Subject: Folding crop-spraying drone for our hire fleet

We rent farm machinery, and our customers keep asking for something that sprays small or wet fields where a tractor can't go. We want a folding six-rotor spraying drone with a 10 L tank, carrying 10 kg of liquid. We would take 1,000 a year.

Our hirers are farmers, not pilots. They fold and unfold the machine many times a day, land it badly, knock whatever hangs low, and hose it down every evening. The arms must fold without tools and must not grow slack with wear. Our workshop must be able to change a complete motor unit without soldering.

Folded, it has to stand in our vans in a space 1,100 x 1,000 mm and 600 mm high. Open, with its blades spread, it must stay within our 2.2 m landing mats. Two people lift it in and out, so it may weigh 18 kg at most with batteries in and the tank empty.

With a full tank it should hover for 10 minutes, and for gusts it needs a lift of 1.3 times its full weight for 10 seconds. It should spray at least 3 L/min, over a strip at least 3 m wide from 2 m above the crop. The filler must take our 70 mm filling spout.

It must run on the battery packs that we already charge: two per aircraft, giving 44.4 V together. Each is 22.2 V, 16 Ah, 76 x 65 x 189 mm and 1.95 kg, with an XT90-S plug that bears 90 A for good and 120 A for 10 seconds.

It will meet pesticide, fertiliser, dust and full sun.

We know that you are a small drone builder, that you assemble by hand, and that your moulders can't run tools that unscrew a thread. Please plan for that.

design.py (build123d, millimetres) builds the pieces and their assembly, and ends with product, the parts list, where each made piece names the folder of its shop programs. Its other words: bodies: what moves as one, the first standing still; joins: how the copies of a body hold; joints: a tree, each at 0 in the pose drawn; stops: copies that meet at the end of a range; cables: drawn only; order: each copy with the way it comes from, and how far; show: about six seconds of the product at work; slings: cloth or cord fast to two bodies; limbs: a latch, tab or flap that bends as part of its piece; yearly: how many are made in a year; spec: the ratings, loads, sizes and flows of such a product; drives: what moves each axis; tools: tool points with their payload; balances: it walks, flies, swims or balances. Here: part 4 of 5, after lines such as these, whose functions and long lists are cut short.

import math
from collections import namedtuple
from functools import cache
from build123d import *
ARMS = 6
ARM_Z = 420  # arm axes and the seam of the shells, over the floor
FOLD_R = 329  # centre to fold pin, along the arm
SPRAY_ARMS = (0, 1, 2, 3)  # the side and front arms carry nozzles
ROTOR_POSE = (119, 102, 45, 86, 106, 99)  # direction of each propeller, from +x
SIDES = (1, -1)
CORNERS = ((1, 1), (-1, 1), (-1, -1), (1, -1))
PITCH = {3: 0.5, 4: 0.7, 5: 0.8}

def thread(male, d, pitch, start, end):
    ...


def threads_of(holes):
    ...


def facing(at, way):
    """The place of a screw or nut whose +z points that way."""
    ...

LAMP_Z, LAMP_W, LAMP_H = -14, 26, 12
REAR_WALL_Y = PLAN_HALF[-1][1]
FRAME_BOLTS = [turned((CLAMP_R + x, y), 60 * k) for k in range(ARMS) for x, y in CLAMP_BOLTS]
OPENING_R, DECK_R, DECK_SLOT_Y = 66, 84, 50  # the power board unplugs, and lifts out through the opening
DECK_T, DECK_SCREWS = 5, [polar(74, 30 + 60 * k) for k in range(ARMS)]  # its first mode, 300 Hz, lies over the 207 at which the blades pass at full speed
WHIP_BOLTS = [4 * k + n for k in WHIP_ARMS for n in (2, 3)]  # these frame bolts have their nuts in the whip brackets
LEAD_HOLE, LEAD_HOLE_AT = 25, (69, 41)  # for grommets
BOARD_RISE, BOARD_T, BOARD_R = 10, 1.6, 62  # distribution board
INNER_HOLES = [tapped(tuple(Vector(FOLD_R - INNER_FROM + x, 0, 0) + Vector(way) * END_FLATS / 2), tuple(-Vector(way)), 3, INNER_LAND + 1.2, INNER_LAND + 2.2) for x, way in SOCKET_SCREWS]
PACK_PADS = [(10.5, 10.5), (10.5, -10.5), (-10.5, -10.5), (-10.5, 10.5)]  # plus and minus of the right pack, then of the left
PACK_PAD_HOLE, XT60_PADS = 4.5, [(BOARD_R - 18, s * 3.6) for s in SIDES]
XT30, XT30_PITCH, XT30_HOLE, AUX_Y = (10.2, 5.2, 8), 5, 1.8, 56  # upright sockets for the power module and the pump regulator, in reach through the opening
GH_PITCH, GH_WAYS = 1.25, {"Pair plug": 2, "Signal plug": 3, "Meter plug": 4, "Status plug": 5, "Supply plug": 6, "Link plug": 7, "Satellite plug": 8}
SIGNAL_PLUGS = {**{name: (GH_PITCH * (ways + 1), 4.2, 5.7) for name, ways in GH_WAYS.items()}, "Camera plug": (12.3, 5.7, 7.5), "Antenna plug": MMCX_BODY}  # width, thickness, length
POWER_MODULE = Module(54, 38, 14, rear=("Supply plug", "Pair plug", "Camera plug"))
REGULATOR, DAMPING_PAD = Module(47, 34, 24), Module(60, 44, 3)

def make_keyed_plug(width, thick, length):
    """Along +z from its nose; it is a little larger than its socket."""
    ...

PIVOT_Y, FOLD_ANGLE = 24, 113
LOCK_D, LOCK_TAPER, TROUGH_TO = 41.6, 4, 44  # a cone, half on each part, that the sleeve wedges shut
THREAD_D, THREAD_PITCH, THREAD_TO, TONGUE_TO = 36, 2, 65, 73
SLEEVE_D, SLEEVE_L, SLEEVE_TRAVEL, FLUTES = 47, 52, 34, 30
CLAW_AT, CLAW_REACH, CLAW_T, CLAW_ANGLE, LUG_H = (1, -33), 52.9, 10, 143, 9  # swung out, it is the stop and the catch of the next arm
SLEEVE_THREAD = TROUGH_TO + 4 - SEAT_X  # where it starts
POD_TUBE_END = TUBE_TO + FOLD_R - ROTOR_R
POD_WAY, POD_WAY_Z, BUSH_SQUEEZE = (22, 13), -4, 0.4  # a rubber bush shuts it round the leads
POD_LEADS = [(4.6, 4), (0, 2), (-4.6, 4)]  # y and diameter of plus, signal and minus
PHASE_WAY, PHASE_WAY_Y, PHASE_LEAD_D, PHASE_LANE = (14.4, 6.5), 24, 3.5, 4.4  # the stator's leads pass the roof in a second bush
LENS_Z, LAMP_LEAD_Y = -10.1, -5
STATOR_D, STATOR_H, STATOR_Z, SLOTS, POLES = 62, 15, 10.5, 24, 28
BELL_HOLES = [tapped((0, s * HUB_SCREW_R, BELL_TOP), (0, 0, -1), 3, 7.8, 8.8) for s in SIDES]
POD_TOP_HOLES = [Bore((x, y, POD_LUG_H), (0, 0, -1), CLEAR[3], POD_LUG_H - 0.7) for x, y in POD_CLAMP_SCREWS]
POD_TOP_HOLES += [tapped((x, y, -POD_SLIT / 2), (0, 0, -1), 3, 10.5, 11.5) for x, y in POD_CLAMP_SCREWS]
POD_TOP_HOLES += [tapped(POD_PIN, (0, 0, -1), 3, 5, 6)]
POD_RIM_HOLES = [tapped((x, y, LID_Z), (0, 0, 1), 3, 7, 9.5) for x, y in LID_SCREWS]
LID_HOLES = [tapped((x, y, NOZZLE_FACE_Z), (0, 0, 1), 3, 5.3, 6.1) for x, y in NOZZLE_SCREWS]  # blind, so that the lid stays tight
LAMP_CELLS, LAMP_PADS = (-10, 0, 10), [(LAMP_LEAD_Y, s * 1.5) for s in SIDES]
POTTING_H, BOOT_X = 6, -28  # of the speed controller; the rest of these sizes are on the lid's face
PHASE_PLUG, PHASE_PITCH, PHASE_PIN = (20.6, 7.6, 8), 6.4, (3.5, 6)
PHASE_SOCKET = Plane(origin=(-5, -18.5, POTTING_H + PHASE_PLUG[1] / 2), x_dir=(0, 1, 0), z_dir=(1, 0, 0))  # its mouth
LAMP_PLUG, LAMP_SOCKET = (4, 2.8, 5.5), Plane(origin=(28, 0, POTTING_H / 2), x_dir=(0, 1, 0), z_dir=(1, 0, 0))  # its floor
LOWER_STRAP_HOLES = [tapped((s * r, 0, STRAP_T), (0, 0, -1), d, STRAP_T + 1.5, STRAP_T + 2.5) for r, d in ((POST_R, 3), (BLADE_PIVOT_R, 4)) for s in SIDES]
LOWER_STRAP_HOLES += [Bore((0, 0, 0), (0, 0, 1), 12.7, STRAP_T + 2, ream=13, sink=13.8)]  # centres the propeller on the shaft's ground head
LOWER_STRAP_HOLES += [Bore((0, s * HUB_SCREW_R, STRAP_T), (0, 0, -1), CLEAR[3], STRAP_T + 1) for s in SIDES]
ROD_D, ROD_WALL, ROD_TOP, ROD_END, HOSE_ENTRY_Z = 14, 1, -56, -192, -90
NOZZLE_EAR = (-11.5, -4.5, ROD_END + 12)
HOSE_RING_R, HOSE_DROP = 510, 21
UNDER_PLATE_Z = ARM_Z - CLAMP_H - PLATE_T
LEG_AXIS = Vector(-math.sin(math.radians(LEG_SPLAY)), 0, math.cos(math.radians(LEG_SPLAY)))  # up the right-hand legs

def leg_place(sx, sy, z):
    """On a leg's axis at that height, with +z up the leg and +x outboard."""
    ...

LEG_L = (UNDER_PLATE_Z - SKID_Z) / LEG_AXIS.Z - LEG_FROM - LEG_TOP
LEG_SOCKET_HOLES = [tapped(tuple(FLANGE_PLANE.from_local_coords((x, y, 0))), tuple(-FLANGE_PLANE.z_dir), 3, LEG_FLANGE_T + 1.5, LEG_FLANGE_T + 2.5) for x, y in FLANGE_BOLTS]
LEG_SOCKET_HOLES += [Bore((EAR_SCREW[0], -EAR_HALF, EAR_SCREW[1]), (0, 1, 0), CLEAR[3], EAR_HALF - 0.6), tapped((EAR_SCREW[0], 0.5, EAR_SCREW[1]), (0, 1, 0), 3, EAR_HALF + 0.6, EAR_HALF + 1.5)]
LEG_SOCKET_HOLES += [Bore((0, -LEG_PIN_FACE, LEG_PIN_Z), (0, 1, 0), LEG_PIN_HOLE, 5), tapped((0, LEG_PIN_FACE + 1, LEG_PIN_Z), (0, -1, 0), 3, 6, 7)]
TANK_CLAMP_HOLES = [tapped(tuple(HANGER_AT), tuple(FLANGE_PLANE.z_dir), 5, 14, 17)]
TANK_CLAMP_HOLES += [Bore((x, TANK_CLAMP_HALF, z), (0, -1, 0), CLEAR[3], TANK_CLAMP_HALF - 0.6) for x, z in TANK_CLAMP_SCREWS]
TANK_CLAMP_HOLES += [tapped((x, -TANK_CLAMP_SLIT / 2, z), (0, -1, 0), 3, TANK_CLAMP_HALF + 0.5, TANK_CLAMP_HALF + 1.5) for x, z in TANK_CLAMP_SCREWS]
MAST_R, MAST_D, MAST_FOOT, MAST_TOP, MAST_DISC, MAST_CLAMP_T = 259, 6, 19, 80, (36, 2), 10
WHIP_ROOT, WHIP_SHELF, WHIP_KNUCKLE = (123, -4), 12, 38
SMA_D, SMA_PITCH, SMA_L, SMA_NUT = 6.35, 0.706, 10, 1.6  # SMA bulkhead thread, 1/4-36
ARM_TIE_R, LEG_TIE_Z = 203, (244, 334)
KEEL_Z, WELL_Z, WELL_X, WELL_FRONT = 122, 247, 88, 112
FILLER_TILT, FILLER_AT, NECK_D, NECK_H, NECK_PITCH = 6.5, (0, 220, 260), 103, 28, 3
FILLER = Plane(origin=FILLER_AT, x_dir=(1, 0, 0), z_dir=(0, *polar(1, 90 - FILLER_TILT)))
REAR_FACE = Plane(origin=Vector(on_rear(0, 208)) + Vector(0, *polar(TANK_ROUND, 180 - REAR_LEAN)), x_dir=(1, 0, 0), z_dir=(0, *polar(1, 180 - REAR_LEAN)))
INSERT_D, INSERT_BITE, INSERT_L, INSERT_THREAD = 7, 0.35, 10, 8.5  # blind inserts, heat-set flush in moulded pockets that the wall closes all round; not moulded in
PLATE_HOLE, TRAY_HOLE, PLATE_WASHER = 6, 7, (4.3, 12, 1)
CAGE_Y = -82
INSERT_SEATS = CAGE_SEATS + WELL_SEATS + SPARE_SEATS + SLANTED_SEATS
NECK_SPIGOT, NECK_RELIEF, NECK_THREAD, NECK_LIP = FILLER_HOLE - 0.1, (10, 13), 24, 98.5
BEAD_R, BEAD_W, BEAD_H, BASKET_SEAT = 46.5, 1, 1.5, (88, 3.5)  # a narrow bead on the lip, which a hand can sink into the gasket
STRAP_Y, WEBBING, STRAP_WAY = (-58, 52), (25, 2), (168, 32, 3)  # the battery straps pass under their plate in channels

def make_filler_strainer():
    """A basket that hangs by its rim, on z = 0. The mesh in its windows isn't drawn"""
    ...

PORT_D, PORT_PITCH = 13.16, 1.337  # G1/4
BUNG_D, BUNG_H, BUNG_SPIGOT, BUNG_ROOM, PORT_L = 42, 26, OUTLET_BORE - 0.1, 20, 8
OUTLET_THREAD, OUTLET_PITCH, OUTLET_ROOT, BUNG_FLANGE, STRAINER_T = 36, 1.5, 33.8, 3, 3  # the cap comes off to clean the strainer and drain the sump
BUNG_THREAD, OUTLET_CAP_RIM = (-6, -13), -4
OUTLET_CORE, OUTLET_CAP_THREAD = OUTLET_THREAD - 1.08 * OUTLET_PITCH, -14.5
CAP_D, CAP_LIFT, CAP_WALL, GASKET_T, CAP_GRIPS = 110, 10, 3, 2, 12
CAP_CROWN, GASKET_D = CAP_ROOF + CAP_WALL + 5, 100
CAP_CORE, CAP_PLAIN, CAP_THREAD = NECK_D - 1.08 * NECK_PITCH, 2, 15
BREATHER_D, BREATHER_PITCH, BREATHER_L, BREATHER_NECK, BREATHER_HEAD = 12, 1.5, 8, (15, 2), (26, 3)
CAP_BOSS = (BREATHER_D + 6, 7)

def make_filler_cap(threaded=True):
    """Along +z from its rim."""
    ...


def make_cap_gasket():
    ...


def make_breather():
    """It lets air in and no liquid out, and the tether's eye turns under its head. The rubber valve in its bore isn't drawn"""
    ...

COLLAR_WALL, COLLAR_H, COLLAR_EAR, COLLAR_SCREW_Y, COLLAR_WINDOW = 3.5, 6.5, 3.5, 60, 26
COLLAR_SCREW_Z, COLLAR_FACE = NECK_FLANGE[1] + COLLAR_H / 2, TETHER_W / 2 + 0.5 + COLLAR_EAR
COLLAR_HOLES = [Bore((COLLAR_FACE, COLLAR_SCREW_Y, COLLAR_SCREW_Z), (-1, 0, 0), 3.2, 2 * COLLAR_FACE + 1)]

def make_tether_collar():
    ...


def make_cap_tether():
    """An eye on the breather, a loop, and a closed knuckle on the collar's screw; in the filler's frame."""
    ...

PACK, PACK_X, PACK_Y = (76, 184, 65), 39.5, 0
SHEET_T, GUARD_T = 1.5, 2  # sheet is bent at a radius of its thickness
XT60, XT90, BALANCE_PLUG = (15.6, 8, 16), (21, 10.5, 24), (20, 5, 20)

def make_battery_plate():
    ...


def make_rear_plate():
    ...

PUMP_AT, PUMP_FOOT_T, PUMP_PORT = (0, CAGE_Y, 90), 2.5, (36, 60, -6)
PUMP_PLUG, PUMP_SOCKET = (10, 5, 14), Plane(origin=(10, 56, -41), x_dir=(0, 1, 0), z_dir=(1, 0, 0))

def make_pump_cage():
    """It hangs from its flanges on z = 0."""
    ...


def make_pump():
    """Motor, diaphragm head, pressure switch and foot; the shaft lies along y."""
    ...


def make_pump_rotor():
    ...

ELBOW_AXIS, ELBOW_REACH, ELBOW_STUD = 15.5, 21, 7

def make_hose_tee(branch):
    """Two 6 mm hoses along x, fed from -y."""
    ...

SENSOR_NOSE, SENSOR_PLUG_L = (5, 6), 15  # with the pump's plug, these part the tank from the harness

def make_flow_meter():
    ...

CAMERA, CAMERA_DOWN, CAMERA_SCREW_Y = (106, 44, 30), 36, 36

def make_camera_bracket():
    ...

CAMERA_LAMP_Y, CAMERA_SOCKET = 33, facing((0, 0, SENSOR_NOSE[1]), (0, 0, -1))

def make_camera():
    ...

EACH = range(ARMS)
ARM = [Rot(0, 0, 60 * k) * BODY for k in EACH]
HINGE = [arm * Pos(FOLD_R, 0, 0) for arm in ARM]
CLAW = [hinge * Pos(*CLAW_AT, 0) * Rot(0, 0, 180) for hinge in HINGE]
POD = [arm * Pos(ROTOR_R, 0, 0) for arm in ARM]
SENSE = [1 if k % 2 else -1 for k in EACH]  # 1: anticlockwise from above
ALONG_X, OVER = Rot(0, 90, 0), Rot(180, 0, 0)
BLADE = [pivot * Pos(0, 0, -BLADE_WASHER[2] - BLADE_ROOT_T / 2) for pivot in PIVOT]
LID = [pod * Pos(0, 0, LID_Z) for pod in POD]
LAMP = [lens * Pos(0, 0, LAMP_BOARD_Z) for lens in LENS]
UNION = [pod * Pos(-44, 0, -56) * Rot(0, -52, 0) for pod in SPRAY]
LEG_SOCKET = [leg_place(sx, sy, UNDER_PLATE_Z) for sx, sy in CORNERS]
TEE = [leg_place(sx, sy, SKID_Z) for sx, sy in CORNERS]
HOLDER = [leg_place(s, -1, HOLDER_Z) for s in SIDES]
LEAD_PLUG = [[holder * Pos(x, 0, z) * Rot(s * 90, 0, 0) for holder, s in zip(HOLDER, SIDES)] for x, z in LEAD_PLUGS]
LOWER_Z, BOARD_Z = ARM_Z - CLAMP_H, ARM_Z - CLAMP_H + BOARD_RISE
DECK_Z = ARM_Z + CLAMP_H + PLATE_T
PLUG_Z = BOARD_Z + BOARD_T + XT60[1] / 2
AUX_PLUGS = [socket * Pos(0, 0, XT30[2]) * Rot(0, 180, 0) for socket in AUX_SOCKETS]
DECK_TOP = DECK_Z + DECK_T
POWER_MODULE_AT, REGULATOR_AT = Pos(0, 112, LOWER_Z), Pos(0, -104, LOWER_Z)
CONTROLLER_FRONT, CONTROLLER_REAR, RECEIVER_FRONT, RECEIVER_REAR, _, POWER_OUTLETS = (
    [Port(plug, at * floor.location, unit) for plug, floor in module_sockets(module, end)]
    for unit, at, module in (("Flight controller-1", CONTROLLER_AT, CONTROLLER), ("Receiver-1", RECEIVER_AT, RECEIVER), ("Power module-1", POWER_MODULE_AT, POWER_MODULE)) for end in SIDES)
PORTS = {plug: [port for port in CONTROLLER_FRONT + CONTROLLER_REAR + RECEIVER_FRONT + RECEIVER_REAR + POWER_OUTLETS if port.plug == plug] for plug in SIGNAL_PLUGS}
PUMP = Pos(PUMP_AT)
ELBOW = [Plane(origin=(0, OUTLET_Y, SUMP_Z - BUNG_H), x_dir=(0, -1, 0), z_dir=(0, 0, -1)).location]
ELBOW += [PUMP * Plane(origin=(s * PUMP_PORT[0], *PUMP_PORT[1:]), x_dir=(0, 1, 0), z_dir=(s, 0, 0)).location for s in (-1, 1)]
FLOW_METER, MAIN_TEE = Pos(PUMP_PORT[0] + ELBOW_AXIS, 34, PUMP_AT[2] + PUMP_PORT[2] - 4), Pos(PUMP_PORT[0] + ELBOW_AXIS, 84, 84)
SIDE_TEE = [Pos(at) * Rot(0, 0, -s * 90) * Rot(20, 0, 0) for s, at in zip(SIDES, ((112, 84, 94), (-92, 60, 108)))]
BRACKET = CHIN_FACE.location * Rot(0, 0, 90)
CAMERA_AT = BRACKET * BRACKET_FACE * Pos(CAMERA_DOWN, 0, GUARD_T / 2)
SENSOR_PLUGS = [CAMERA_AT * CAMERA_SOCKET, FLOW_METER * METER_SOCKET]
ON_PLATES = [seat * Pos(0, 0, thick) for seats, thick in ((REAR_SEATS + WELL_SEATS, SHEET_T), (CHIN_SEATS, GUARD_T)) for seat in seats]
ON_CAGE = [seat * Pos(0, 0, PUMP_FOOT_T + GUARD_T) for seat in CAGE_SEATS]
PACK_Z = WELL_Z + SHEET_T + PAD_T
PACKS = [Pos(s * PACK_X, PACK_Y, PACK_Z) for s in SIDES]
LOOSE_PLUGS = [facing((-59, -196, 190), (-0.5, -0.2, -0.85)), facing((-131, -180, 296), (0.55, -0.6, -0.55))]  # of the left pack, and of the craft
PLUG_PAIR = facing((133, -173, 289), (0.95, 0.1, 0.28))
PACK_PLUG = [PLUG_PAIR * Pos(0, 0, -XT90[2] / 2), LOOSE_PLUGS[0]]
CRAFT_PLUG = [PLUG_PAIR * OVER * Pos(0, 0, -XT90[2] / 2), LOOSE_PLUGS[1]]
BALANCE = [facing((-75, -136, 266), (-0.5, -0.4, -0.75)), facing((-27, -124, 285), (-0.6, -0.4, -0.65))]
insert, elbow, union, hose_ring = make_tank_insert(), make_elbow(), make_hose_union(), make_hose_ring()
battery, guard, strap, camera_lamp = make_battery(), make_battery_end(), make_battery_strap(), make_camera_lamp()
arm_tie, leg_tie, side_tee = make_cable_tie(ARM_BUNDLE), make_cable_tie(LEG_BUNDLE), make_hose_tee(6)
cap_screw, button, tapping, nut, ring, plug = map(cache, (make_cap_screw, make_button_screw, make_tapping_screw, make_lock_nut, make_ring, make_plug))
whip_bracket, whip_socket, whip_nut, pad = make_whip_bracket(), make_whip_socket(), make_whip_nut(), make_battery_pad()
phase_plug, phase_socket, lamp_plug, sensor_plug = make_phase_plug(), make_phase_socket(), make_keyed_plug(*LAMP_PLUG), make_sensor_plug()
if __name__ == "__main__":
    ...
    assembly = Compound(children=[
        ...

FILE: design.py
        FILLER.offset(NECK_H - BASKET_SEAT[1]).location * make_filler_strainer(),  # Filler strainer-1
        FILLER.offset(NECK_H).location * make_cap_gasket(),  # Cap gasket-1
        FILLER.offset(CAP_LIFT).location * make_filler_cap(),  # Filler cap-1
        FILLER.offset(CAP_LIFT + CAP_CROWN).location * make_breather(),  # Breather-1
        FILLER.location * make_cap_tether(),  # Cap tether-1
        FILLER.location * make_tether_collar(),  # Tether collar-1
        FILLER.location * Pos(COLLAR_HOLES[0].at) * ALONG_X * button(3, 30),  # Collar screw-1
        FILLER.location * facing((-COLLAR_FACE, COLLAR_SCREW_Y, COLLAR_SCREW_Z), (-1, 0, 0)) * nut(3),  # Collar nut-1
        Pos(0, 0, WELL_Z) * make_battery_plate(),  # Battery plate-1
        REAR_FACE.location * make_rear_plate(),  # Rear plate-1
        BRACKET * make_camera_bracket(),  # Camera bracket-1
        *[at * ring(*PLATE_WASHER) for at in ON_PLATES + ON_CAGE],  # Plate washer
        *[at * Pos(0, 0, PLATE_WASHER[2]) * button(4, 10) for at in ON_PLATES],  # Plate screw
        CAMERA_AT * make_camera(),  # Camera-1
        *[CAMERA_AT * Pos(0, s * CAMERA_LAMP_Y, CAMERA[2] - 3) * camera_lamp for s in SIDES],  # Camera lamp
        *[CAMERA_AT * Pos(0, s * CAMERA_SCREW_Y, -GUARD_T) * OVER * button(3, 6) for s in SIDES],  # Camera screw
        PUMP * make_pump(),  # Pump-1
        PUMP * make_pump_rotor(),  # Pump rotor-1
        Pos(0, CAGE_Y, KEEL_Z - PUMP_FOOT_T) * make_pump_cage(),  # Pump cage-1
        *[at * Pos(0, 0, PLATE_WASHER[2]) * button(4, 12) for at in ON_CAGE],  # Pump screw
        *[at * elbow for at in ELBOW],  # Elbow
        FLOW_METER * make_flow_meter(),  # Flow meter-1
        *[at * sensor_plug for at in SENSOR_PLUGS],  # Sensor plug
        PUMP * PUMP_SOCKET.location * make_keyed_plug(*PUMP_PLUG),  # Pump plug-1
        MAIN_TEE * make_hose_tee(8),  # Main tee-1
        *[at * side_tee for at in SIDE_TEE],  # Side tee
        *[at * pad for at in PACKS],  # Battery pad
        *[at * battery for at in PACKS],  # Battery
        *[at * facing((0, s * PACK[1] / 2, PACK[2] / 2), (0, s, 0)) * Rot(0, 0, 90) * guard for at in PACKS for s in SIDES],  # Battery guard
        *[Pos(0, y, PACK_Z) * strap for y in STRAP_Y],  # Battery strap
        *[at * plug(*XT90) for at in LOOSE_PLUGS],  # Battery plug
        PLUG_PAIR * plug(*XT90, True),  # Battery plug pair-1
        *[at * plug(*BALANCE_PLUG) for at in BALANCE],  # Balance plug
    ])


def made(name, material, finish, **more):
    return {name: {"folder": name.lower().replace(" ", "_"), "material": material, "finish": finish, **more}}


def bought(name, what, finish=None, grams=None, material=None, **more):
    given = {"finish": finish, "grams": grams, "material": material}
    return {name: {"bought": what, **{key: value for key, value in given.items() if value}, **more}}


def some(name, count, k=0):
    """The k-th run of so many copies."""
    return [f"{name}-{k * count + n + 1}" for n in range(count)]


def one(name, k=0):
    return f"{name}-{k + 1}"


def blade(n):
    return one("Left blade" if SENSE[n // 2] > 0 else "Right blade", n // 4 * 2 + n % 2)


def spot(place, point=(0, 0, 0)):
    return [round(v, 3) for v in (place * Pos(point)).position]


def way(place, direction):
    return [round(v, 5) for v in ((place * Pos(direction)).position - place.position).normalized()]


def put(copies, direction=None, travel=40, place=Location()):
    step = {"put": copies if isinstance(copies, list) else [copies]}
    return {**step, "from": way(place, direction), "travel": travel} if direction else step


def wound(copies, how="wound"):
    return {"put": copies, "in_place": how}


X, Y, Z, NX, NY, NZ = (1, 0, 0), (0, 1, 0), (0, 0, 1), (-1, 0, 0), (0, -1, 0), (0, 0, -1)
BLACK, NYLON, CARBON, BLUE, MILKY, STEEL = "black plastic", "#26272a plastic", "#2b2c2f plastic", "#2f6fd0 plastic", "#e4e6e6 plastic", "stainless steel"
PAINTED = "#1d1e20 paint"
ANODISED = PAINTED
MOTOR, PUMP_NAME = "frameless outrunner motor 6215, 180 KV, 24 slots and 28 poles, 50 V 1900 W", "DC motor 12 V 45 W with diaphragm pump head, 3.5 L/min, 7 bar, and pressure switch"
PACK_NAME, NOZZLE_NAME = "lithium polymer battery 6S 22.2 V 16 Ah 25C", "spray nozzle with diaphragm check valve, bayonet cap and 110 degree fan tip with hexagon collar"
CAMERA_NAME = "camera with two LED lamps, 12 V 8 W"
TANK_MIDDLE = [0, 10, 194]
SLEEVE_TURNS = 360 * SLEEVE_TRAVEL / THREAD_PITCH

PIECES = [
    *[made(name, "aluminium 6061-T6", ANODISED) for name in ("Lower plate", "Ring plate")],
    *[made(name, "phenolic laminate", CARBON) for name in ("Deck", "Battery plate")],
    made("Root clamp", "aluminium A380", "aluminium"),
    made("Inner arm", "aluminium 6061-T6", ANODISED, threads=threads_of(INNER_HOLES)),
    made("Grommet", "rubber EPDM", "black rubber"),
    made("Lower shell", "ASA", BLUE),
    made("Canopy", "ASA", BLUE),
    made("Power board", "FR4", "green plastic"),
    made("Whip bracket", "aluminium 5052-H32", "aluminium"),
    made("Mast clamp", "PA6-GF30", NYLON),
    made("Mast", "aluminium 7075-T6", ANODISED),
    made("Mast disc", "PA6-GF30", NYLON),
    made("Hinge socket", "PA6-GF30", NYLON),
    made("Hinge tongue", "PA6-GF30", NYLON, threads=[thread(True, THREAD_D, THREAD_PITCH, (TROUGH_TO + 4, 0, 0), (THREAD_TO, 0, 0))]),
    made("Lock sleeve", "PA6-GF30", NYLON, threads=[thread(False, THREAD_D, THREAD_PITCH, (0, 0, SLEEVE_THREAD), (0, 0, SLEEVE_L))]),
    made("Stow claw", "PA6-GF30", NYLON),
    made("Pod", "aluminium A380", PAINTED, threads=threads_of(POD_TOP_HOLES + POD_RIM_HOLES)),
    made("Pod lid", "aluminium A380", PAINTED, threads=threads_of(LID_HOLES)),
    made("Pod gasket", "foam", "#2a2a2c foam"),
    *[made(name, "rubber EPDM", "black rubber") for name in ("Lead bush", "Phase bush")],
    made("Lamp lens", "PC", "clear"),
    made("Lamp board", "FR4", "white plastic"),
    made("Bell", "aluminium A380", PAINTED, threads=threads_of(BELL_HOLES)),
    made("Motor shaft", "stainless steel 420", STEEL),
    made("Lower strap", "aluminium 7075-T6", ANODISED, threads=threads_of(LOWER_STRAP_HOLES)),
    made("Upper strap", "aluminium 7075-T6", ANODISED),
    *[made(name, "PA6-GF30", "#3c3f46 plastic") for name in ("Left blade", "Right blade")],
    made("Nozzle mount", "PA6-GF30", NYLON),
    made("Soft root", "silicone", "black rubber"),
    made("Drop rod", "aluminium 6061-T6", ANODISED),
    made("Leg socket", "aluminium A380", PAINTED, threads=threads_of(LEG_SOCKET_HOLES)),
    made("Leg block", "aluminium 6063-T6", "aluminium"),
    made("Skid tee", "PA6-GF30", NYLON),
    made("Skid cushion", "foam", "#2a2a2c foam"),
    made("Tank clamp", "aluminium 6063-T6", ANODISED, threads=threads_of(TANK_CLAMP_HOLES)),
    made("Plug holder", "PA6-GF30", NYLON),
    made("Holder strap", "PA6-GF30", NYLON),
    made("Tank", "HDPE", MILKY),
    made("Filler neck", "HDPE", MILKY, threads=[thread(True, NECK_D, NECK_PITCH, (0, 0, NECK_RELIEF[1]), (0, 0, NECK_THREAD - 2))]),
    made("Outlet bung", "HDPE", MILKY, threads=[thread(True, OUTLET_THREAD, OUTLET_PITCH, *[(0, 0, z) for z in BUNG_THREAD])]),
    made("Outlet cap", "HDPE", MILKY, threads=[thread(False, PORT_D, PORT_PITCH, (0, 0, -BUNG_H), (0, 0, PORT_L - BUNG_H)),
                                               thread(False, OUTLET_THREAD, OUTLET_PITCH, (0, 0, OUTLET_CAP_RIM), (0, 0, OUTLET_CAP_THREAD))]),
    made("Cap gasket", "rubber EPDM", "black rubber"),
    made("Filler cap", "PP", NYLON, threads=[thread(False, NECK_D, NECK_PITCH, (0, 0, CAP_PLAIN), (0, 0, CAP_THREAD)),
                                             thread(False, BREATHER_D, BREATHER_PITCH, (0, 0, CAP_CROWN), (0, 0, CAP_CROWN - CAP_BOSS[1]))]),
    made("Cap tether", "TPE", "black rubber", flexible=True),
    made("Tether collar", "PP", NYLON),
    made("Rear plate", "aluminium 5052-H32", ANODISED),
    made("Camera bracket", "aluminium 5052-H32", ANODISED),
    made("Pump cage", "aluminium 5052-H32", ANODISED),
    *[bought(name, what, STEEL) for what, names in {
        "ISO4762 M3x50": ["Frame bolt", "Leg socket screw"], "ISO4762 M5x35": ["Tank bolt"],
        "ISO4762 M3x8": ["Mount screw"], "ISO4762 M3x10": ["Hub screw", "Tank clamp screw"], "ISO4762 M3x16": ["Pod clamp screw", "Leg clamp screw"],
        "ISO7380 M3x6": ["Board screw", "Camera screw"], "ISO7380 M3x8": ["Socket screw", "Shell screw", "Deck screw", "Nozzle screw"], "ISO7380 M3x25": ["Leg lock screw"],
        "ISO7380 M3x16": ["Tee screw", "Holder screw", "Mast clamp screw"], "ISO7380 M3x30": ["Crotch screw", "Collar screw"], "ISO4762 M3x45": ["Claw pin"],
        "ISO7380 M4x10": ["Plate screw"], "ISO7380 M4x12": ["Pump screw"], "ISO2338 4x6": ["Tube pin"], "CLINCH M3": ["Frame nut", "Deck nut"], "TAPPING 2.9x19": ["Root screw"],
        "ISO10511 M3": ["Claw nut", "Tee nut", "Holder nut", "Mast clamp nut", "Collar nut"], "ISO10511 M4": ["Fold nut"],
        "BEARING 6900": ["Lower bearing outer ring", "Lower bearing inner ring"], "BEARING 6800": ["Upper bearing outer ring", "Upper bearing inner ring"]}.items() for name in names],
    bought("Fold pin", "ISO4762 M4x55 12.9 zinc flake", "zinc steel"),
    bought("Rim screw", "TAPPING 2.2x9.5", "blackened steel"),
    bought("Post screw", "ISO7380 M3x18", STEEL),
    bought("Pod lock screw", "ISO7380 M3x5", "blackened steel"),
    bought("Blade bolt", "ISO7380 M4x20", "blackened steel"),
    bought("Lead grommet", "rubber grommet for a 25 mm hole, 25 x 19, 1.5 mm panel", "black rubber", 3, "rubber EPDM"),
    bought("Lid screw", "self-sealing button head screw M3 x 8, with an O-ring under its head", STEEL, 0.6, "stainless steel", threads=[thread(True, 3, PITCH[3], (0, 0, 0), (0, 0, -8))]),
    bought("Plate washer", "wide washer DIN9021 M4, 12 x 1, black oxide", "blackened steel", 0.8, "stainless steel"),
    bought("Preload spring", "wave spring washer for bearing 624, 12.6 x 10 x 0.2, 15 N", STEEL, 0.1, "stainless spring steel", flexible=True),
    bought("Blade spring", "wave spring washer 10 x 16 x 0.2, for 10 mm shaft, 30 N", STEEL, 0.2, "stainless spring steel", flexible=True),
    bought("Standoff", "hexagon standoff M3 x 10", "aluminium", 0.5, "aluminium", threads=[thread(False, 3, PITCH[3], (0, 0, 0), (0, 0, BOARD_RISE))]),
    bought("Strap post", "aluminium spacer 3.2 x 6 x 11", ANODISED, 0.6, "aluminium"),
    bought("Blade bush", "spacer sleeve 4.2 x 10 x 13", STEEL, 6.6, "stainless steel"),
    bought("Blade washer", "PTFE washer 10.3 x 16 x 0.5", BLACK, 0.2, "PTFE"),
    bought("Shaft circlip", "shaft circlip DIN 471 10 x 1, groove 9.6 x 1.1", STEEL, 0.4, "stainless spring steel", flexible=True),
    bought("Tank insert", "blind flanged heat-set insert M4, knurl 7 x 10, for a 6.3 hole", STEEL, 2.2, "stainless steel", threads=[thread(False, 4, PITCH[4], (0, 0, 0), (0, 0, -INSERT_THREAD))]),
    bought("Breather", "one-way tank breather valve M12 x 1.5, opens at 5 mbar", NYLON, 3, "PP", threads=[thread(True, BREATHER_D, BREATHER_PITCH, (0, 0, 0), (0, 0, -BREATHER_L))]),
    bought("Filler strainer", "filler strainer basket for an 84 mm neck, 18 mesh", MILKY, 12, "PP"),
    bought("Outlet strainer", "rubber sealing washer 35 x 3 with 50 mesh stainless strainer thimble", "black rubber", 4, "rubber EPDM"),
    bought("Tank sleeve", "spacer sleeve 5.3 x 7 x 24", STEEL, 3.1, "stainless steel"),
    bought("Tank washer", "thick washer DIN7349 M5, 15 x 2", STEEL, 2.4, "stainless steel"),
    # The tubes' lacquer keeps the fibres off the aluminium clamps
    bought("Outer tube", "carbon fibre tube 30 x 27, ground 0.08 under and lacquered, cut and drilled", CARBON, 67, "carbon fibre"),
    bought("Leg", f"carbon fibre tube 18 x 15, ground 0.08 under and lacquered, {LEG_L:.0f} long, cross-drilled", CARBON, 45, "carbon fibre"),
    bought("Skid", "carbon fibre tube 18 x 15, ground 0.08 under and lacquered, 496 long", CARBON, 60, "carbon fibre"),
    bought("Skid plug", "ribbed tube plug for 18 x 15 tube", BLACK, 1, "LDPE"),
    bought("Stator", MOTOR, "copper", 215, "electrical steel"),
    bought("Magnet ring", MOTOR, ANODISED, 92, "steel"),
    bought("Speed controller", "potted field-oriented speed controller 52 V 80 A, with current telemetry and 5 V lamp output", "dark green plastic", 48),
    bought("Flight controller", "flight controller 5 V 2 W with three inertial units", "dark grey paint", 85),
    bought("Damping pad", "self-adhesive foam damping pad 60 x 44 x 3", "grey foam", 2, "foam"),
    bought("Receiver", "radio receiver and telemetry unit 2.4 GHz 5 V 1 W, with two MMCX antenna jacks", BLACK, 20),
    bought("Power module", "power module 60 V in, 5 V 3 A and 12 V 2 A out, fused", "dark grey paint", 40),
    bought("Pump regulator", "pump regulator 15-60 V in, 12 V 6 A out", BLACK, 72),
    bought("Status lamp", "status LED module 5 V 0.5 W", "light grey plastic", 6),
    bought("Satellite antenna", "satellite antenna with compass 5 V 0.3 W", "white plastic", 38),
    bought("Whip socket", "SMA right-angle bulkhead jack, on its coaxial lead", "brass", 4, "brass", threads=[thread(True, SMA_D, SMA_PITCH, (0, 0, 0), (0, 0, -SMA_L))]),
    bought("Whip nut", "SMA bulkhead nut, 1/4-36", "brass", 0.3, "brass", threads=[thread(False, SMA_D, SMA_PITCH, (0, 0, 0), (0, 0, SMA_NUT))]),
    *[bought(name, f"swivelling whip antenna 2.4 GHz, {length} long, SMA plug", BLACK, length / 10, threads=[thread(False, SMA_D, SMA_PITCH, (0, 0, -SMA_L / 2), (0, 0, -SMA_L))])
      for name, length in (("Radio antenna", 160), ("Telemetry antenna", 120))],
    bought("Arm power socket", "XT60 connector pair, 60 A", "#e8b020 plastic", 4),
    bought("Arm power plug", "XT60 connector pair, 60 A", "#e8b020 plastic", 4),
    *[bought(name, "three-pole bullet connector pair MR60, 60 A", "#e8b020 plastic", 3) for name in ("Phase plug", "Phase socket")],
    *[bought(name, "XT30 connector pair, 15 A", "#e8b020 plastic", 1) for name in ("Unit power socket", "Unit power plug")],
    *[bought(name, f"latching signal plug JST GH, {ways} ways, 1.25 mm pitch, 1 A", "white plastic", 0.2) for name, ways in GH_WAYS.items()],
    bought("Camera plug", "keyed plug JST XH, 4 ways, 2.5 mm pitch, 3 A", "white plastic", 0.4),
    bought("Antenna plug", "MMCX coaxial plug, 50 ohm", "brass", 0.6, "brass"),
    bought("Lamp plug", "keyed wire plug, 2 ways, 1.25 mm pitch, 1 A", "white plastic", 0.1),

    bought("Sensor plug", "keyed waterproof round plug, 4 poles, 2 A", BLACK, 2),
    bought("Pump plug", "XT30 plug, 15 A", "#e8b020 plastic", 1),
    bought("Battery plug", "XT90-S anti-spark plug, 90 A", "#e8a828 plastic", 8),
    bought("Battery plug pair", "XT90-S anti-spark connector pair, 90 A", "#e8a828 plastic", 16),
    bought("Balance plug", "balance plug JST-XH 7 way with guard", "white plastic", 2),
    bought("Plus connector", "AS150 anti-spark connector pair 150 A, red", "#c0282d plastic", 14),
    bought("Minus connector", "AS150 connector pair 150 A, black", BLACK, 14),
    bought("Battery", PACK_NAME, "#8e9092 paint", 1930),
    bought("Battery guard", PACK_NAME, BLACK, 10),
    bought("Battery pad", "self-adhesive non-slip pad 170 x 60 x 4", "black rubber", 8, "EVA foam"),
    bought("Battery strap", "hook-and-loop strap 25 x 600 with buckle", "black fabric", 17, "fabric", flexible=True),
    bought("Pump", PUMP_NAME, BLACK, 390, threads=[thread(False, PORT_D, PORT_PITCH, (s * PUMP_PORT[0], *PUMP_PORT[1:]), (s * (PUMP_PORT[0] - 10), *PUMP_PORT[1:])) for s in SIDES]),
    bought("Pump rotor", PUMP_NAME, "copper", 130),
    bought("Camera", CAMERA_NAME, BLACK, 80, threads=[thread(False, 3, PITCH[3], (0, s * CAMERA_SCREW_Y, 0), (0, s * CAMERA_SCREW_Y, 7)) for s in SIDES]),
    bought("Camera lamp", CAMERA_NAME, "#f2f0e2 plastic", 2),
    bought("Nozzle body", NOZZLE_NAME, NYLON, 26, "PP", threads=[thread(False, 3, PITCH[3], (NOZZLE_EAR[0], 0.6, NOZZLE_EAR[2]), (NOZZLE_EAR[0], 4.5, NOZZLE_EAR[2]))]),
    bought("Nozzle cap", NOZZLE_NAME, "#14a36c plastic", 9, "POM"),
    bought("Nozzle tip", NOZZLE_NAME, "#14a36c plastic", 1.5, "POM"),
    bought("Hose union", "push-in union, 6 mm tube", BLACK, 4, "PBT"),
    bought("Elbow", "push-in hose elbow for water, G1/4 to 8 mm", BLACK, 12, "POM", threads=[thread(True, PORT_D, PORT_PITCH, (0, 0, 0), (0, 0, -ELBOW_STUD))]),
    bought("Main tee", "push-in reducing tee, 8 mm to twice 6 mm tube", BLACK, 7, "PBT"),
    bought("Side tee", "push-in tee, 6 mm tube", BLACK, 6, "PBT"),
    bought("Flow meter", "turbine flow meter 5 V, 0.3-6 L/min, 8 mm tube", BLACK, 24),
    bought("Hose ring", "figure-of-eight cable tie, nylon, 30 mm tube to 6 mm hose", BLACK, 2, "PA66", flexible=True),
    bought("Arm tie", "cable tie 3.6 x 200, nylon, 180 N", "natural white nylon", 1, "PA66", flexible=True),
    bought("Leg tie", "cable tie 3.6 x 140, nylon, 180 N", "natural white nylon", 0.7, "PA66", flexible=True),
]

BODIES, JOINS, JOINTS, STOPS, LIMBS, DRIVES, CABLES = {"frame": []}, [], [], [], [], [], []
BLADE_AHEAD, BLADE_BACK = 120.8, 117.4  # a blade folds forward to the strap's post, and back to a hub screw
# Stowed for folding: the straps lie across the arm and both blades point inboard
STOWED_ROTORS = {f"rotor {k + 1}": (90 + 60 * k - ROTOR_POSE[k]) % 360 for k in EACH}
STOWED_BLADES = {f"blade {n + 1}": 90 * SIDES[n % 2] for n in range(2 * ARMS)}
JAWS, JAW_ROOT, JAW_SPRING = {"upper jaw": 1, "lower jaw": -1}, (44, 13.7), 4.6
for k in EACH:
    n, after = k + 1, (k + 1) % ARMS + 1
    BODIES[f"arm {n}"] = [one(name, k) for name in ("Hinge tongue", "Outer tube", "Tube pin", "Pod", "Pod lock screw", "Lead bush", "Phase bush", "Pod lid", "Pod gasket", "Speed controller",
                                                    "Phase socket", "Phase plug", "Lamp lens", "Lamp board", "Lamp plug", "Stator", "Lower bearing outer ring", "Upper bearing outer ring")]
    BODIES[f"arm {n}"] += some("Pod clamp screw", 4, k) + some("Lid screw", 4, k)
    BODIES[f"sleeve {n}"], BODIES[f"claw {n}"] = [one("Lock sleeve", k)], [one("Stow claw", k)]
    BODIES[f"rotor {n}"] = [one(name, k) for name in ("Bell", "Magnet ring", "Motor shaft", "Shaft circlip", "Preload spring", "Lower bearing inner ring", "Upper bearing inner ring", "Lower strap", "Upper strap")]
    BODIES[f"rotor {n}"] += [copy for name in ("Hub screw", "Strap post", "Post screw", "Blade bush", "Blade spring", "Blade bolt") for copy in some(name, 2, k)] + some("Blade washer", 4, k)
    JOINS += [[one(a, k), one(b, k), how] for a, b, how in (
        ("Outer tube", "Hinge tongue", "glue"), ("Pod", "Outer tube", "clamp"), ("Stator", "Pod", "glue"), ("Speed controller", "Pod lid", "glue"), ("Lamp board", "Lamp lens", "glue"),
        ("Lamp lens", "Pod", "glue"), ("Lead bush", "Pod", "press"), ("Phase bush", "Pod", "press"), ("Pod gasket", "Pod lid", "glue"), ("Lamp plug", "Speed controller", "press"),
        ("Tube pin", "Hinge tongue", "press"), ("Phase socket", "Speed controller", "solder"),
        ("Lower bearing outer ring", "Pod", "press"), ("Upper bearing outer ring", "Pod", "press"), ("Magnet ring", "Bell", "glue"), ("Motor shaft", "Bell", "press"),
        ("Lower bearing inner ring", "Motor shaft", "glue"), ("Upper bearing inner ring", "Motor shaft", "glue"), ("Shaft circlip", "Motor shaft", "snap"), ("Grommet", "Inner arm", "press"))]
    JOINS += [[one("Arm power socket", k), "Power board-1", "solder"], [one("Deck nut", k), "Ring plate-1", "press"]]
    JOINTS += [
        {"name": f"fold {n}", "type": "hinge", "on": "frame", "moves": f"arm {n}", "at": spot(HINGE[k], (0, PIVOT_Y, 0)), "axis": Z, "range": [0, FOLD_ANGLE],
         "after": {**STOWED_ROTORS, **STOWED_BLADES, f"sleeve {n}": SLEEVE_TURNS, f"sleeve {after}": SLEEVE_TURNS, f"fold {after}": 80, f"claw {after}": CLAW_ANGLE,
                   **{f"{jaw} {after}": JAW_SPRING for jaw in JAWS}}, "holds_by": [one("Lock sleeve", k), one("Hinge socket", k)]},
        {"name": f"sleeve {n}", "type": "screw", "on": f"arm {n}", "moves": f"sleeve {n}", "at": spot(HINGE[k]), "axis": way(HINGE[k], X), "pitch": THREAD_PITCH, "range": [0, SLEEVE_TURNS], "comes_out": True},
        {"name": f"claw {n}", "type": "hinge", "on": "frame", "moves": f"claw {n}", "at": spot(CLAW[k]), "axis": Z, "range": [0, CLAW_ANGLE], "holds_by": [one("Stow claw", k), one("Claw pin", k)]},
        {"name": f"rotor {n}", "type": "hinge", "on": f"arm {n}", "moves": f"rotor {n}", "at": spot(POD[k]), "axis": Z}]
    LIMBS += [{"name": f"{jaw} {n}", "of": one("Stow claw", k), "box": [[JAW_ROOT[0], -CLAW_T, min(6 * s, 25 * s)], [80, CLAW_T, max(6 * s, 25 * s)]],
               "at": spot(CLAW[k], (JAW_ROOT[0], 0, s * JAW_ROOT[1])), "axis": way(CLAW[k], (0, -s, 0)), "range": [0, JAW_SPRING]} for jaw, s in JAWS.items()]
    STOPS += [{"joint": f"fold {n}", "at": 0, "between": [one("Hinge tongue", k), one("Hinge socket", k)]},
              {"joint": f"fold {n}", "at": FOLD_ANGLE, "between": [one("Outer tube", k), one("Stow claw", after - 1)]}]
    STOPS += [{"joint": f"claw {n}", "at": angle, "between": [one("Stow claw", k), one("Hinge socket", k)]} for angle in (0, CLAW_ANGLE)]
    # 0.053 N m for each ampere: 30 A for good and 57 A for seconds, less 1.5 A that it draws idle
    DRIVES += [{"joint": f"rotor {n}", "by": [one("Stator", k), one("Magnet ring", k)], "rated": 1.5, "peak": 2.9, "speed": 6200 * 6}]
    for b in (2 * k, 2 * k + 1):
        BODIES[f"blade {b + 1}"] = [blade(b)]
        JOINTS += [{"name": f"blade {b + 1}", "type": "hinge", "on": f"rotor {n}", "moves": f"blade {b + 1}", "at": spot(BLADE[b]), "axis": Z, "range": sorted((SENSE[k] * BLADE_AHEAD, -SENSE[k] * BLADE_BACK)),
                    "after": {f"rotor {n}": STOWED_ROTORS[f"rotor {n}"]}, "holds_by": [one("Blade washer", 2 * b), blade(b)]}]
        STOPS += [{"joint": f"blade {b + 1}", "at": SENSE[k] * BLADE_AHEAD, "between": [blade(b), one("Strap post", b)]},
                  {"joint": f"blade {b + 1}", "at": -SENSE[k] * BLADE_BACK, "between": [blade(b), one("Hub screw", b ^ (SENSE[k] > 0))]}]
for k in SPRAY_ARMS:
    BODIES[f"arm {k + 1}"] += [one(name, k) for name in ("Nozzle mount", "Soft root", "Root screw", "Drop rod", "Nozzle body", "Nozzle screw", "Nozzle cap", "Nozzle tip", "Hose union", "Hose ring")] + some("Mount screw", 2, k)
    JOINS += [[one(a, k), one(b, k), how] for a, b, how in (("Soft root", "Nozzle mount", "press"), ("Drop rod", "Soft root", "press"), ("Nozzle body", "Drop rod", "clamp"), ("Hose ring", "Outer tube", "tie"), ("Arm tie", "Inner arm", "tie"))]
for k, (sx, sy) in enumerate(CORNERS):
    JOINS += [[one("Leg socket", k), one("Leg", k), "clamp"], [one("Tank clamp", k), one("Leg", k), "clamp"], *[[one(name, k), one("Skid", sx < 0), "press"] for name in ("Skid cushion", "Skid plug")],
              [one("Lead grommet", k), "Lower plate-1", "press"], [one("Leg tie", k), one("Leg", k // 2), "tie"]]
    JOINS += [[one("Skid tee", k), tube, "clamp"] for tube in (one("Leg", k), one("Skid", sx < 0))]
for k in range(2):
    JOINS += [[one("Plug holder", k), one("Leg", 3 - k), "clamp"], [one("Plus connector", k), one("Plug holder", k), "snap"], [one("Minus connector", k), one("Plug holder", k), "snap"]]
    JOINS += [[guard, one("Battery", k), "glue"] for guard in some("Battery guard", 2, k)] + [[one("Battery pad", k), "Battery plate-1", "glue"]]
    JOINS += [[one("Unit power socket", k), "Power board-1", "solder"]]
    JOINS += [[one("Battery strap", k), copy, "tie"] for copy in ("Battery plate-1", "Battery-1", "Battery-2")]
JOINS += [[insert, "Tank-1", "press"] for insert in some("Tank insert", len(INSERT_SEATS))]
WHIP_NUTS = [[one("Frame nut", n) for n in WHIP_BOLTS[2 * k:2 * k + 2]] for k in range(2)]
PLATE_NUTS = [one("Frame nut", n) for n in range(len(FRAME_BOLTS)) if n not in WHIP_BOLTS]
JOINS += [[nut, host, "press"] for nuts, host in zip([*WHIP_NUTS, PLATE_NUTS], [*some("Whip bracket", 2), "Lower plate-1"]) for nut in nuts]
PLUGGED = {one(plug, n): port for plug, ports in PORTS.items() for n, port in enumerate(ports)}
JOINS += [[copy, port.unit, "press"] for copy, port in PLUGGED.items()]
JOINS += [["Sensor plug-1", "Camera-1", "press"], ["Sensor plug-2", "Flow meter-1", "press"], ["Pump plug-1", "Pump-1", "press"]]
JOINS += [[f"{a}-1", f"{b}-1", how] for a, b, how in (
    ("Status lamp", "Lower shell", "glue"), ("Power module", "Lower plate", "glue"), ("Pump regulator", "Lower plate", "glue"), ("Damping pad", "Deck", "glue"), ("Flight controller", "Damping pad", "glue"),
    ("Receiver", "Deck", "glue"), ("Mast clamp", "Inner arm", "clamp"), ("Mast", "Mast clamp", "glue"),
    ("Mast disc", "Mast", "glue"), ("Satellite antenna", "Mast disc", "glue"), ("Outlet bung", "Tank", "weld"), ("Filler neck", "Tank", "weld"),
    ("Filler strainer", "Filler neck", "rests"), ("Tether collar", "Filler neck", "snap"), ("Outlet strainer", "Outlet cap", "press"), ("Cap gasket", "Filler cap", "press"))]
BODIES["cap"] = ["Filler cap-1", "Cap gasket-1", "Breather-1"]
JOINTS += [{"name": "cap", "type": "screw", "on": "frame", "moves": "cap", "at": FILLER_AT, "axis": way(FILLER.location, Z), "pitch": NECK_PITCH, "range": [0, 7 * 360], "comes_out": True}]
BODIES["pump rotor"] = ["Pump rotor-1"]
JOINTS += [{"name": "pump", "type": "hinge", "on": "frame", "moves": "pump rotor", "at": PUMP_AT, "axis": Y}]
DRIVES += [{"joint": "pump", "by": ["Pump-1", "Pump rotor-1"], "rated": 0.1, "peak": 0.3, "speed": 3000 * 6}]

# Supply: two 22.2 V packs in series, 44.4 V, 65 A hovering. Each goes by 8 AWG leads, an XT90-S plug and an AS150 pair to the power board.
# The main path has no fuse and the packs no cut-out, as either would drop the craft; the flight controller lands it on low voltage. The board carries 200 A for good, and all six controllers at their peak, 342 A, with a rise of 35 K.
# The XT90-S plugs set the limit. The controllers report their currents, and the flight controller holds the sum to the plugs' 90 A (1.24 times the take-off weight in thrust),
# and to their 120 A (1.5 times; 36 K in a contact) for 10 s in a minute. Only a gust gets 200 A (2.1 times), for 1 s in place of those 10, which is 10 K.
# Each arm has a 70 A fuse on the board, so that a short there stops one rotor only.
# 44.4 V, power board: six speed controllers (57 A peak each, XT60 and 12 AWG in braid through the arm), the power module (2 A) and the pump regulator (2 A), these two by XT30 and fused.
# Each speed controller drives its motor by three phase leads and an MR60 pair, senses the rotor from them, and feeds its position lamp with 5 V, 60 mA, by a plug.
# Both hang on leads long enough to be plugged with the lid off. Gasket, two bushes, the lamp's sealant and the lid's sealing screws shut the controller's room for wash-down.
# 5 V 3 A, power module: flight controller, and through it receiver, satellite antenna, status lamp and flow meter. 12 V 2 A, power module: camera and its lamps.
# 12 V 6 A, pump regulator: pump. Throttle and pump commands are pulses from the flight controller; the receiver takes both whip antennas and the camera.
# Liquid: filler strainer, tank, outlet strainer, 8 mm hose, pump, flow meter, three tees, and a 6 mm hose through a union and down the drop rod to each nozzle.
RED, DARK, CLEAR_HOSE, GREY = "#c0282d rubber", "black rubber", "#d9dadb plastic", "grey rubber"


def run(body, place, *points):
    """Points of a cable on one body, each with the way that it runs there."""
    return [[body, spot(place, at), way(place, heading)] for at, heading in points]


def cable(d, finish, *runs):
    CABLES.append({"d": d, "finish": finish, "through": [point for points in runs for point in points]})


def fixed(*points):
    return run("frame", Location(), *points)


def into(port, heading=NZ):
    """A lead's end, at the back of its plug."""
    return run("frame", port.at, ((0, 0, SIGNAL_PLUGS[port.plug][2]), heading))


def out_of(port):
    return into(port, Z)


def up_to(port):
    """Up through the deck's slot and into a plug of the flight controller."""
    x, y, _ = port.at.position
    return fixed(((x, math.copysign(DECK_SLOT_Y, y), DECK_Z), Z)) + into(port)


def slack(k, y):
    """A lead lies in waves in both halves of an arm; folding draws 47 mm of them out."""
    return [point for body, start, step, count, high in (("frame", 135, 30, 6, 8), (f"arm {k + 1}", 385, 28, 9, 5.5))
            for point in run(body, ARM[k], *[((start + step * n, y, -high * SIDES[n % 2]), X) for n in range(count)])]


THROTTLES = [CONTROLLER_FRONT[5], CONTROLLER_FRONT[3], CONTROLLER_FRONT[0], CONTROLLER_REAR[0], CONTROLLER_REAR[1], CONTROLLER_REAR[4]]
for k in EACH:
    arm, outer = ARM[k], f"arm {k + 1}"
    for (_, y), (lane, d), finish in zip(XT60_PADS, POD_LEADS[::2], (RED, DARK)):
        cable(d, finish, run("frame", arm, ((BOARD_R + XT60[2], y, PLUG_Z - ARM_Z), X)), slack(k, y), run(outer, POD[k], ((POD_TUBE_END - 2, lane, POD_WAY_Z), X), ((BOOT_X, lane, POD_WAY_Z), X)))
    cable(POD_LEADS[1][1], GREY, run(outer, POD[k], ((BOOT_X, 0, POD_WAY_Z), NX), ((POD_TUBE_END - 2, 0, POD_WAY_Z), NX)),
          [[body, at, [-v for v in heading]] for body, at, heading in reversed(slack(k, 0))], run("frame", arm, ((76, 0, 8), NX)), up_to(THROTTLES[k]))
    for n in (-1, 0, 1):  # down from the stator, and round under the hub to the plug
        y = PHASE_WAY_Y + n * PHASE_LANE
        cable(PHASE_LEAD_D, DARK, run(outer, POD[k], ((0, y, STATOR_Z - 2.2), NZ), ((0, y, 3), NZ), ((9.3, y - 5.8, -8), (1, -0.62, 0)), ((19 + 3.8 * n, 3 + n, -7.4), NY)),
              run(outer, LID[k] * PHASE_SOCKET.location, ((-n * PHASE_PITCH, 0, PHASE_PLUG[2]), NZ)))
    for s, pad, finish in zip(SIDES, LAMP_PADS, (RED, DARK)):  # a loop in the nose
        cable(1, finish, run(outer, LAMP[k], ((*pad, 0), NZ)),
              run(outer, POD[k], ((40.5, LAMP_LEAD_Y, LENS_Z + pad[1]), NX), ((35.5, -10, LENS_Z + pad[1]), NY), ((35.5 + s, -15 + s, -5), Z), ((35.5 + s, -9, -0.5), Y), ((37.5 + s, 9, -2), Y),
                  ((38.5, 15 - s, -8), NZ), ((38.5 - s, 7, -13), NY)), run(outer, LID[k] * LAMP_SOCKET.location, ((0.7 * s, 0, LAMP_PLUG[2]), NZ)))
for k in SPRAY_ARMS:
    s = 1 if k < 2 else -1
    lane = 3.2 if k in (0, 3) else -3.2
    tee = SIDE_TEE[s < 0]
    port = s if k in (0, 3) else -s
    up_leg = [run("frame", leg_place(s, 1, z), ((lane, s * 12.6, 0), Z))[0] for z in LEG_TIE_Z]
    cable(6, CLEAR_HOSE, run("frame", tee, ((port * 6, 0, 0), (port, 0, 0)), ((port * 24, 0, 0), (port, 0, 0))), fixed(((s * (180 + lane), 96 + 2 * lane, 184), (s * 0.15, -0.25, 1))), up_leg,
          fixed(((s * 162, 68, 364), (s, -1, 0.7)) if k in (0, 3) else ((s * 134, 110, 364), (-0.3 * s, 1, 0.4))),
          run("frame", ARM[k], ((ARM_TIE_R, 0, -20.5), X), ((FOLD_R - 10, 14, (-82, -82, -70, -36)[k]), (1, 0, -0.1))),
          run(f"arm {k + 1}", ARM[k], ((HOSE_RING_R, 0, -HOSE_DROP), X), ((590, 0, -25), (1, 0, -0.15))), run(f"arm {k + 1}", UNION[k], ((0, 0, 20), NZ), ((0, 0, 3), NZ)))
    cable(6, CLEAR_HOSE, run(f"arm {k + 1}", UNION[k], ((0, 0, -3), NZ), ((0, 0, -20), NZ)), run(f"arm {k + 1}", POD[k], ((-6.5, 0, HOSE_ENTRY_Z), (1, 0, -0.9)), ((0, 0, HOSE_ENTRY_Z - 24), NZ), ((0, 0, ROD_END + 12), NZ)))
cable(8, CLEAR_HOSE, run("frame", ELBOW[0], ((6, 0, ELBOW_AXIS), X), ((28, 0, ELBOW_AXIS), X)), run("frame", ELBOW[1], ((28, 0, ELBOW_AXIS), NX), ((6, 0, ELBOW_AXIS), NX)))
cable(8, CLEAR_HOSE, run("frame", ELBOW[2], ((6, 0, ELBOW_AXIS), X), ((24, 0, ELBOW_AXIS), X)), run("frame", FLOW_METER, ((0, -10, 0), Y)))
cable(8, CLEAR_HOSE, run("frame", FLOW_METER, ((0, 10, 0), Y)), run("frame", MAIN_TEE, ((0, -6, 0), Y)))
cable(6, CLEAR_HOSE, run("frame", MAIN_TEE, ((6, 0, 0), X), ((21, 0, 0), X)), run("frame", SIDE_TEE[0], ((0, -17, 0), Y), ((0, -6, 0), Y)))
cable(6, CLEAR_HOSE, run("frame", MAIN_TEE, ((-6, 0, 0), NX), ((-21, 0, 0), NX)), fixed(((-30, 76, 86), NX)), run("frame", SIDE_TEE[1], ((0, -20, 0), Y), ((0, -6, 0), Y)))
for k, s in enumerate(SIDES):
    for plugs, lane, finish in ((LEAD_PLUG[0], 1, RED), (LEAD_PLUG[1], -1, DARK)):
        hole = (s * (LEAD_HOLE_AT[0] + 3 * lane), -LEAD_HOLE_AT[1] + 4 * lane)
        cable(6, finish, run("frame", plugs[k], ((0, 0, -20), NZ)), fixed(((s * 128, -14 + 4 * lane, 360), (-s * 0.45, 0, 1)), ((s * 98, -32 + 4 * lane, 385), (-s, -0.5, 0.2)),
              ((*hole, LOWER_Z), (-s * 0.25, 0, 1)), ((s * 51, -18 if s * lane > 0 else -28, 426), (-s, 0.95 if s * lane > 0 else 0.45, 0.55)),
              ((s * 31, -1 if s * lane > 0 else -19, 433), (-s, 0.65 if s * lane > 0 else 0.45, 0)), ((*PACK_PADS[2 * k + (lane < 0)], BOARD_Z + BOARD_T), NZ)))
        cable(6, finish, run("frame", plugs[k], ((0, 0, 34), Z)), run("frame", CRAFT_PLUG[k], ((5 * lane, 0, -XT90[2] / 2), Z)))
        cable(6, finish, run("frame", PACKS[k], ((36 if s > 0 else 35, -PACK[1] / 2, 38 + 9 * lane), NY)),
              fixed(((82, -140, 276 + 4 * lane), (0.2, -1, -0.3)) if s > 0 else ((-14 + 4 * lane, -160, 258), (-0.3, -0.7, -0.7))), run("frame", PACK_PLUG[k], ((5 * lane, 0, -XT90[2] / 2), Z)))
    cable(3, RED, run("frame", PACKS[k], ((-36, -PACK[1] / 2, 40), NY)), run("frame", BALANCE[1 - k], ((0, 0, -BALANCE_PLUG[2] / 2), Z)))
    cable(2, DARK, fixed(((s * (WHIP_ROOT[0] - 4), s * WHIP_ROOT[1], UNDER_PLATE_Z - WHIP_SHELF + 4), (-s, 0, 0)), ((s * 84, s * 8, 388), (-s, 0.6, 0)), ((s * (LEAD_HOLE_AT[0] - 5), LEAD_HOLE_AT[1] + 5, LOWER_Z), Z),
                         ((s * 45, 46, 430), (-s, 0, 0.1)), ((s * 17, 54, DECK_Z), Z), ((34, 55, DECK_TOP + 6 - 1.5 * s), X)), into(RECEIVER_FRONT[1 + (s > 0)]))
for lane, finish in ((1, RED), (-1, DARK)):
    for s, plug, unit, module in zip(SIDES, AUX_PLUGS, (POWER_MODULE_AT, REGULATOR_AT), (POWER_MODULE, REGULATOR)):  # power board to power module and to pump regulator
        x = lane * XT30_PITCH / 2
        cable(2.4, finish, run("frame", plug, ((-x, 0, -XT30[2] / 2), NZ)), fixed(((x, s * 64, 435.6), (0, s, 0)), ((x, s * 92, 434), (0, s, -0.1))), run("frame", unit, ((x, 0, module.high), NZ)))
    cable(2.6, finish, fixed(((11 + 1.5 * lane, -80.5, LOWER_Z + 19), Y), ((34, -60 - 1.5 * lane, 426), (1, 0.4, 0)), ((LEAD_HOLE_AT[0] + 4.8, -LEAD_HOLE_AT[1] - 4 + 1.4 * lane, LOWER_Z), NZ), ((96, 2 + 2 * lane, 378), (0.6, 1, -0.2)),
                             ((126, 16 + 2 * lane, 360), (0.5, 0.3, -1)), ((150, 49 + 1.5 * lane, 266), (0.4, 0.1, -1)), ((176, 44 + 1.5 * lane, 190), NZ), ((100, 5 + 1.5 * lane, 112), (-1, -0.5, -0.8)),
                             ((52, -26 + 2 * lane, 52), (-1, -0.2, -0.4))), run("frame", PUMP * PUMP_SOCKET.location, ((2.2 * lane, 0, PUMP_PLUG[2]), NZ)))
cable(2, GREY, out_of(POWER_OUTLETS[0]), fixed(((-12, 56, 424), (-0.1, -0.5, 1))), up_to(CONTROLLER_FRONT[1]))  # power module to flight controller
cable(2, GREY, fixed(((6, -80.5, LOWER_Z + 16), Y), ((8.5, -55, 424), (-0.1, 0.7, 1))), up_to(CONTROLLER_REAR[3]))  # pump command
cable(2, GREY, out_of(RECEIVER_REAR[0]), fixed(((38, -52, DECK_TOP + 9.5), NX)), into(CONTROLLER_REAR[5]))  # receiver
cable(2, GREY, fixed(((0, REAR_WALL_Y + 7.5, ARM_Z + LAMP_Z), Y), ((-4, -128, 430), (-0.1, 1, 0.3)), ((-10, -66, 430), Y)), up_to(CONTROLLER_REAR[2]))  # status lamp
cable(2.6, DARK, fixed(((MAST_R, 29.5, 508), Y), ((MAST_R, 38, 492), (0, -0.4, -1)), ((MAST_R + 2, 18, 452), (0, 0.1, -1)), ((MAST_R - 6, 26, 414), (-0.4, 0, -1)), ((ARM_TIE_R, 14, 392), (-1, 0, -0.4)),
                       ((150, 8, 352), NX), ((124, 10, 364), (-0.6, 0, 1)), ((92, 32, 388), (-1, 0.5, 0.2)), ((LEAD_HOLE_AT[0] + 3, LEAD_HOLE_AT[1] - 3, LOWER_Z), Z), ((45, 42, 433), NX)), up_to(CONTROLLER_FRONT[2]))
cable(4, DARK, run("frame", SENSOR_PLUGS[0], ((0, 0, SENSOR_PLUG_L), Z)),  # camera to power module
      fixed(((70, 168, 112), (1, -0.6, 0)), ((176, 118, 186), (0.1, -0.3, 1)), ((156, 92, 266), (-0.35, -0.3, 1)), ((128, 66, 308), (-0.2, -0.9, 1)), ((130, 20, 356), (-0.4, -0.3, 1)), ((94, 42, 384), (-1, 0.6, 0.2)),
            ((LEAD_HOLE_AT[0] + 2, LEAD_HOLE_AT[1] + 5, LOWER_Z), Z), ((36, 52, 424), (-1, 0.15, -0.1)), ((15, 62, 416.5), (-0.7, 0.8, -0.6))), into(POWER_OUTLETS[2]))
cable(2, GREY, out_of(POWER_OUTLETS[1]), fixed(((8.5, 60, 422), (0.4, -0.5, 1)), ((12, 54, DECK_Z), Z), ((34, 50, DECK_TOP + 12), X)), into(RECEIVER_FRONT[0]))  # its video pair goes on to the receiver
cable(2, DARK, run("frame", SENSOR_PLUGS[1], ((0, 0, SENSOR_PLUG_L), Z)),  # flow meter to flight controller
      fixed(((175, 34, 186), (0.1, -0.3, 1)), ((156, 36, 266), (-0.35, -0.3, 1)), ((128, 30, 308), (-0.2, -0.9, 1)), ((130, 16, 356), (-0.4, -0.3, 1)), ((94, 38, 384), (-1, 0.6, 0.2)),
            ((LEAD_HOLE_AT[0] - 4, LEAD_HOLE_AT[1] - 2, LOWER_Z), Z), ((36, 47, 426), (-1, 0.1, 0))), up_to(CONTROLLER_FRONT[4]))

ORDER = [put("Lower plate-1"), put(PLATE_NUTS, NZ, 10), put(some("Lead grommet", 4), Z, 10), put(some("Root clamp", 6), Z)]
ORDER += [put(one("Inner arm", k), Z) for k in EACH]
ORDER += [put(some("Root clamp", 6, 1), Z), put(some("Leg block", 4), Z, 45), put(["Power module-1", "Pump regulator-1"], Z, 60)]
ORDER += [put([copy for copy, port in PLUGGED.items() if port in POWER_OUTLETS], NY, 6)]
ORDER += [{"group": "ring plate", "steps": [put("Ring plate-1"), put(some("Deck nut", len(DECK_SCREWS)), NZ, 10)]}, put("@ring plate", Z)]
for k in range(2):
    ORDER += [{"group": f"whip mount {k + 1}", "steps": [put(one("Whip bracket", k)), put(WHIP_NUTS[k], NZ, 10), put(one("Whip socket", k), Z, 15), put(one("Whip nut", k), NZ, 12)]}, put(f"@whip mount {k + 1}", NZ, 20)]
ORDER += [put(some("Frame bolt", 24), Z, 60)]
ORDER += [{"group": "lower shell", "steps": [put("Lower shell-1"), put("Status lamp-1", Y, 25)]}, put("@lower shell", NZ, 90)]
ORDER += [put(some("Standoff", 4), Z, 50), put(some("Shell screw", 4), NZ, 60)]
for k, at in enumerate(LEG_SOCKET):
    leg = [put(one("Leg socket", k)), put(one("Leg", k), NZ, 60, at), put(one("Leg lock screw", k), NY, 30, at), put(one("Leg clamp screw", k), NY, 20, at)]
    out = [spot(Rot(0, 0, 90 - 90 * CORNERS[k][0]), move) for move in (LEG_AXIS * -20, (6, 0, 0), LEG_AXIS * -50)]  # the flange goes sideways through the shell's notch
    ORDER += [{"group": f"leg {k + 1}", "steps": leg}, {"put": [f"@leg {k + 1}"], "path": out}, put(some("Leg socket screw", 4, k), Z, 60)]
ORDER += [{"group": "board", "steps": [put("Power board-1"), put(some("Arm power socket", 6) + some("Unit power socket", 2), Z, 20)]}, put("@board", Z, 60)]
ORDER += [put(some("Board screw", 4), Z, 60), put(some("Unit power plug", 2), Z, 8)]
ORDER += [put(one("Grommet", k), X, 170, ARM[k]) for k in EACH]
ORDER += [put("Radio antenna-1", NZ, 60), put("Telemetry antenna-1", NZ, 60)]
for k, at in enumerate(LEG_SOCKET):
    ORDER += [put(one("Tank clamp", k), NZ, 260, at), put(some("Tank clamp screw", 2, k), Y, 15, at)]
for k, corners in enumerate(((0, 3), (1, 2))):
    skid = [put(one("Skid", k))] + [put(one(name, c), (0, CORNERS[c][1], 0), 210) for name in ("Skid tee", "Skid cushion", "Skid plug") for c in corners]
    ORDER += [{"group": f"skid {k + 1}", "steps": skid}, put(f"@skid {k + 1}", NZ, 30, TEE[k])]
for k, at in enumerate(TEE):
    ORDER += [put(some("Tee screw", 2, k) + [one("Crotch screw", k)], X, 35, at), put(some("Tee nut", 3, k), NX, 15, at)]
for k, at in enumerate(HOLDER):
    ORDER += [put(one("Holder strap", k), NX, 15, at), put(one("Plug holder", k), X, 20, at), put(some("Holder screw", 2, k), X, 25, at), put(some("Holder nut", 2, k), NX, 12, at),
              put([one("Plus connector", k), one("Minus connector", k)], NY, 40)]
ORDER += [{"group": "mast", "steps": [put("Mast clamp-1"), put("Mast-1", Z, 15), put("Mast disc-1", Z, 10), put("Satellite antenna-1", Z, 10)]}, put("@mast", X, 90), put("Mast clamp screw-1", NY, 20), put("Mast clamp nut-1", Y, 10)]
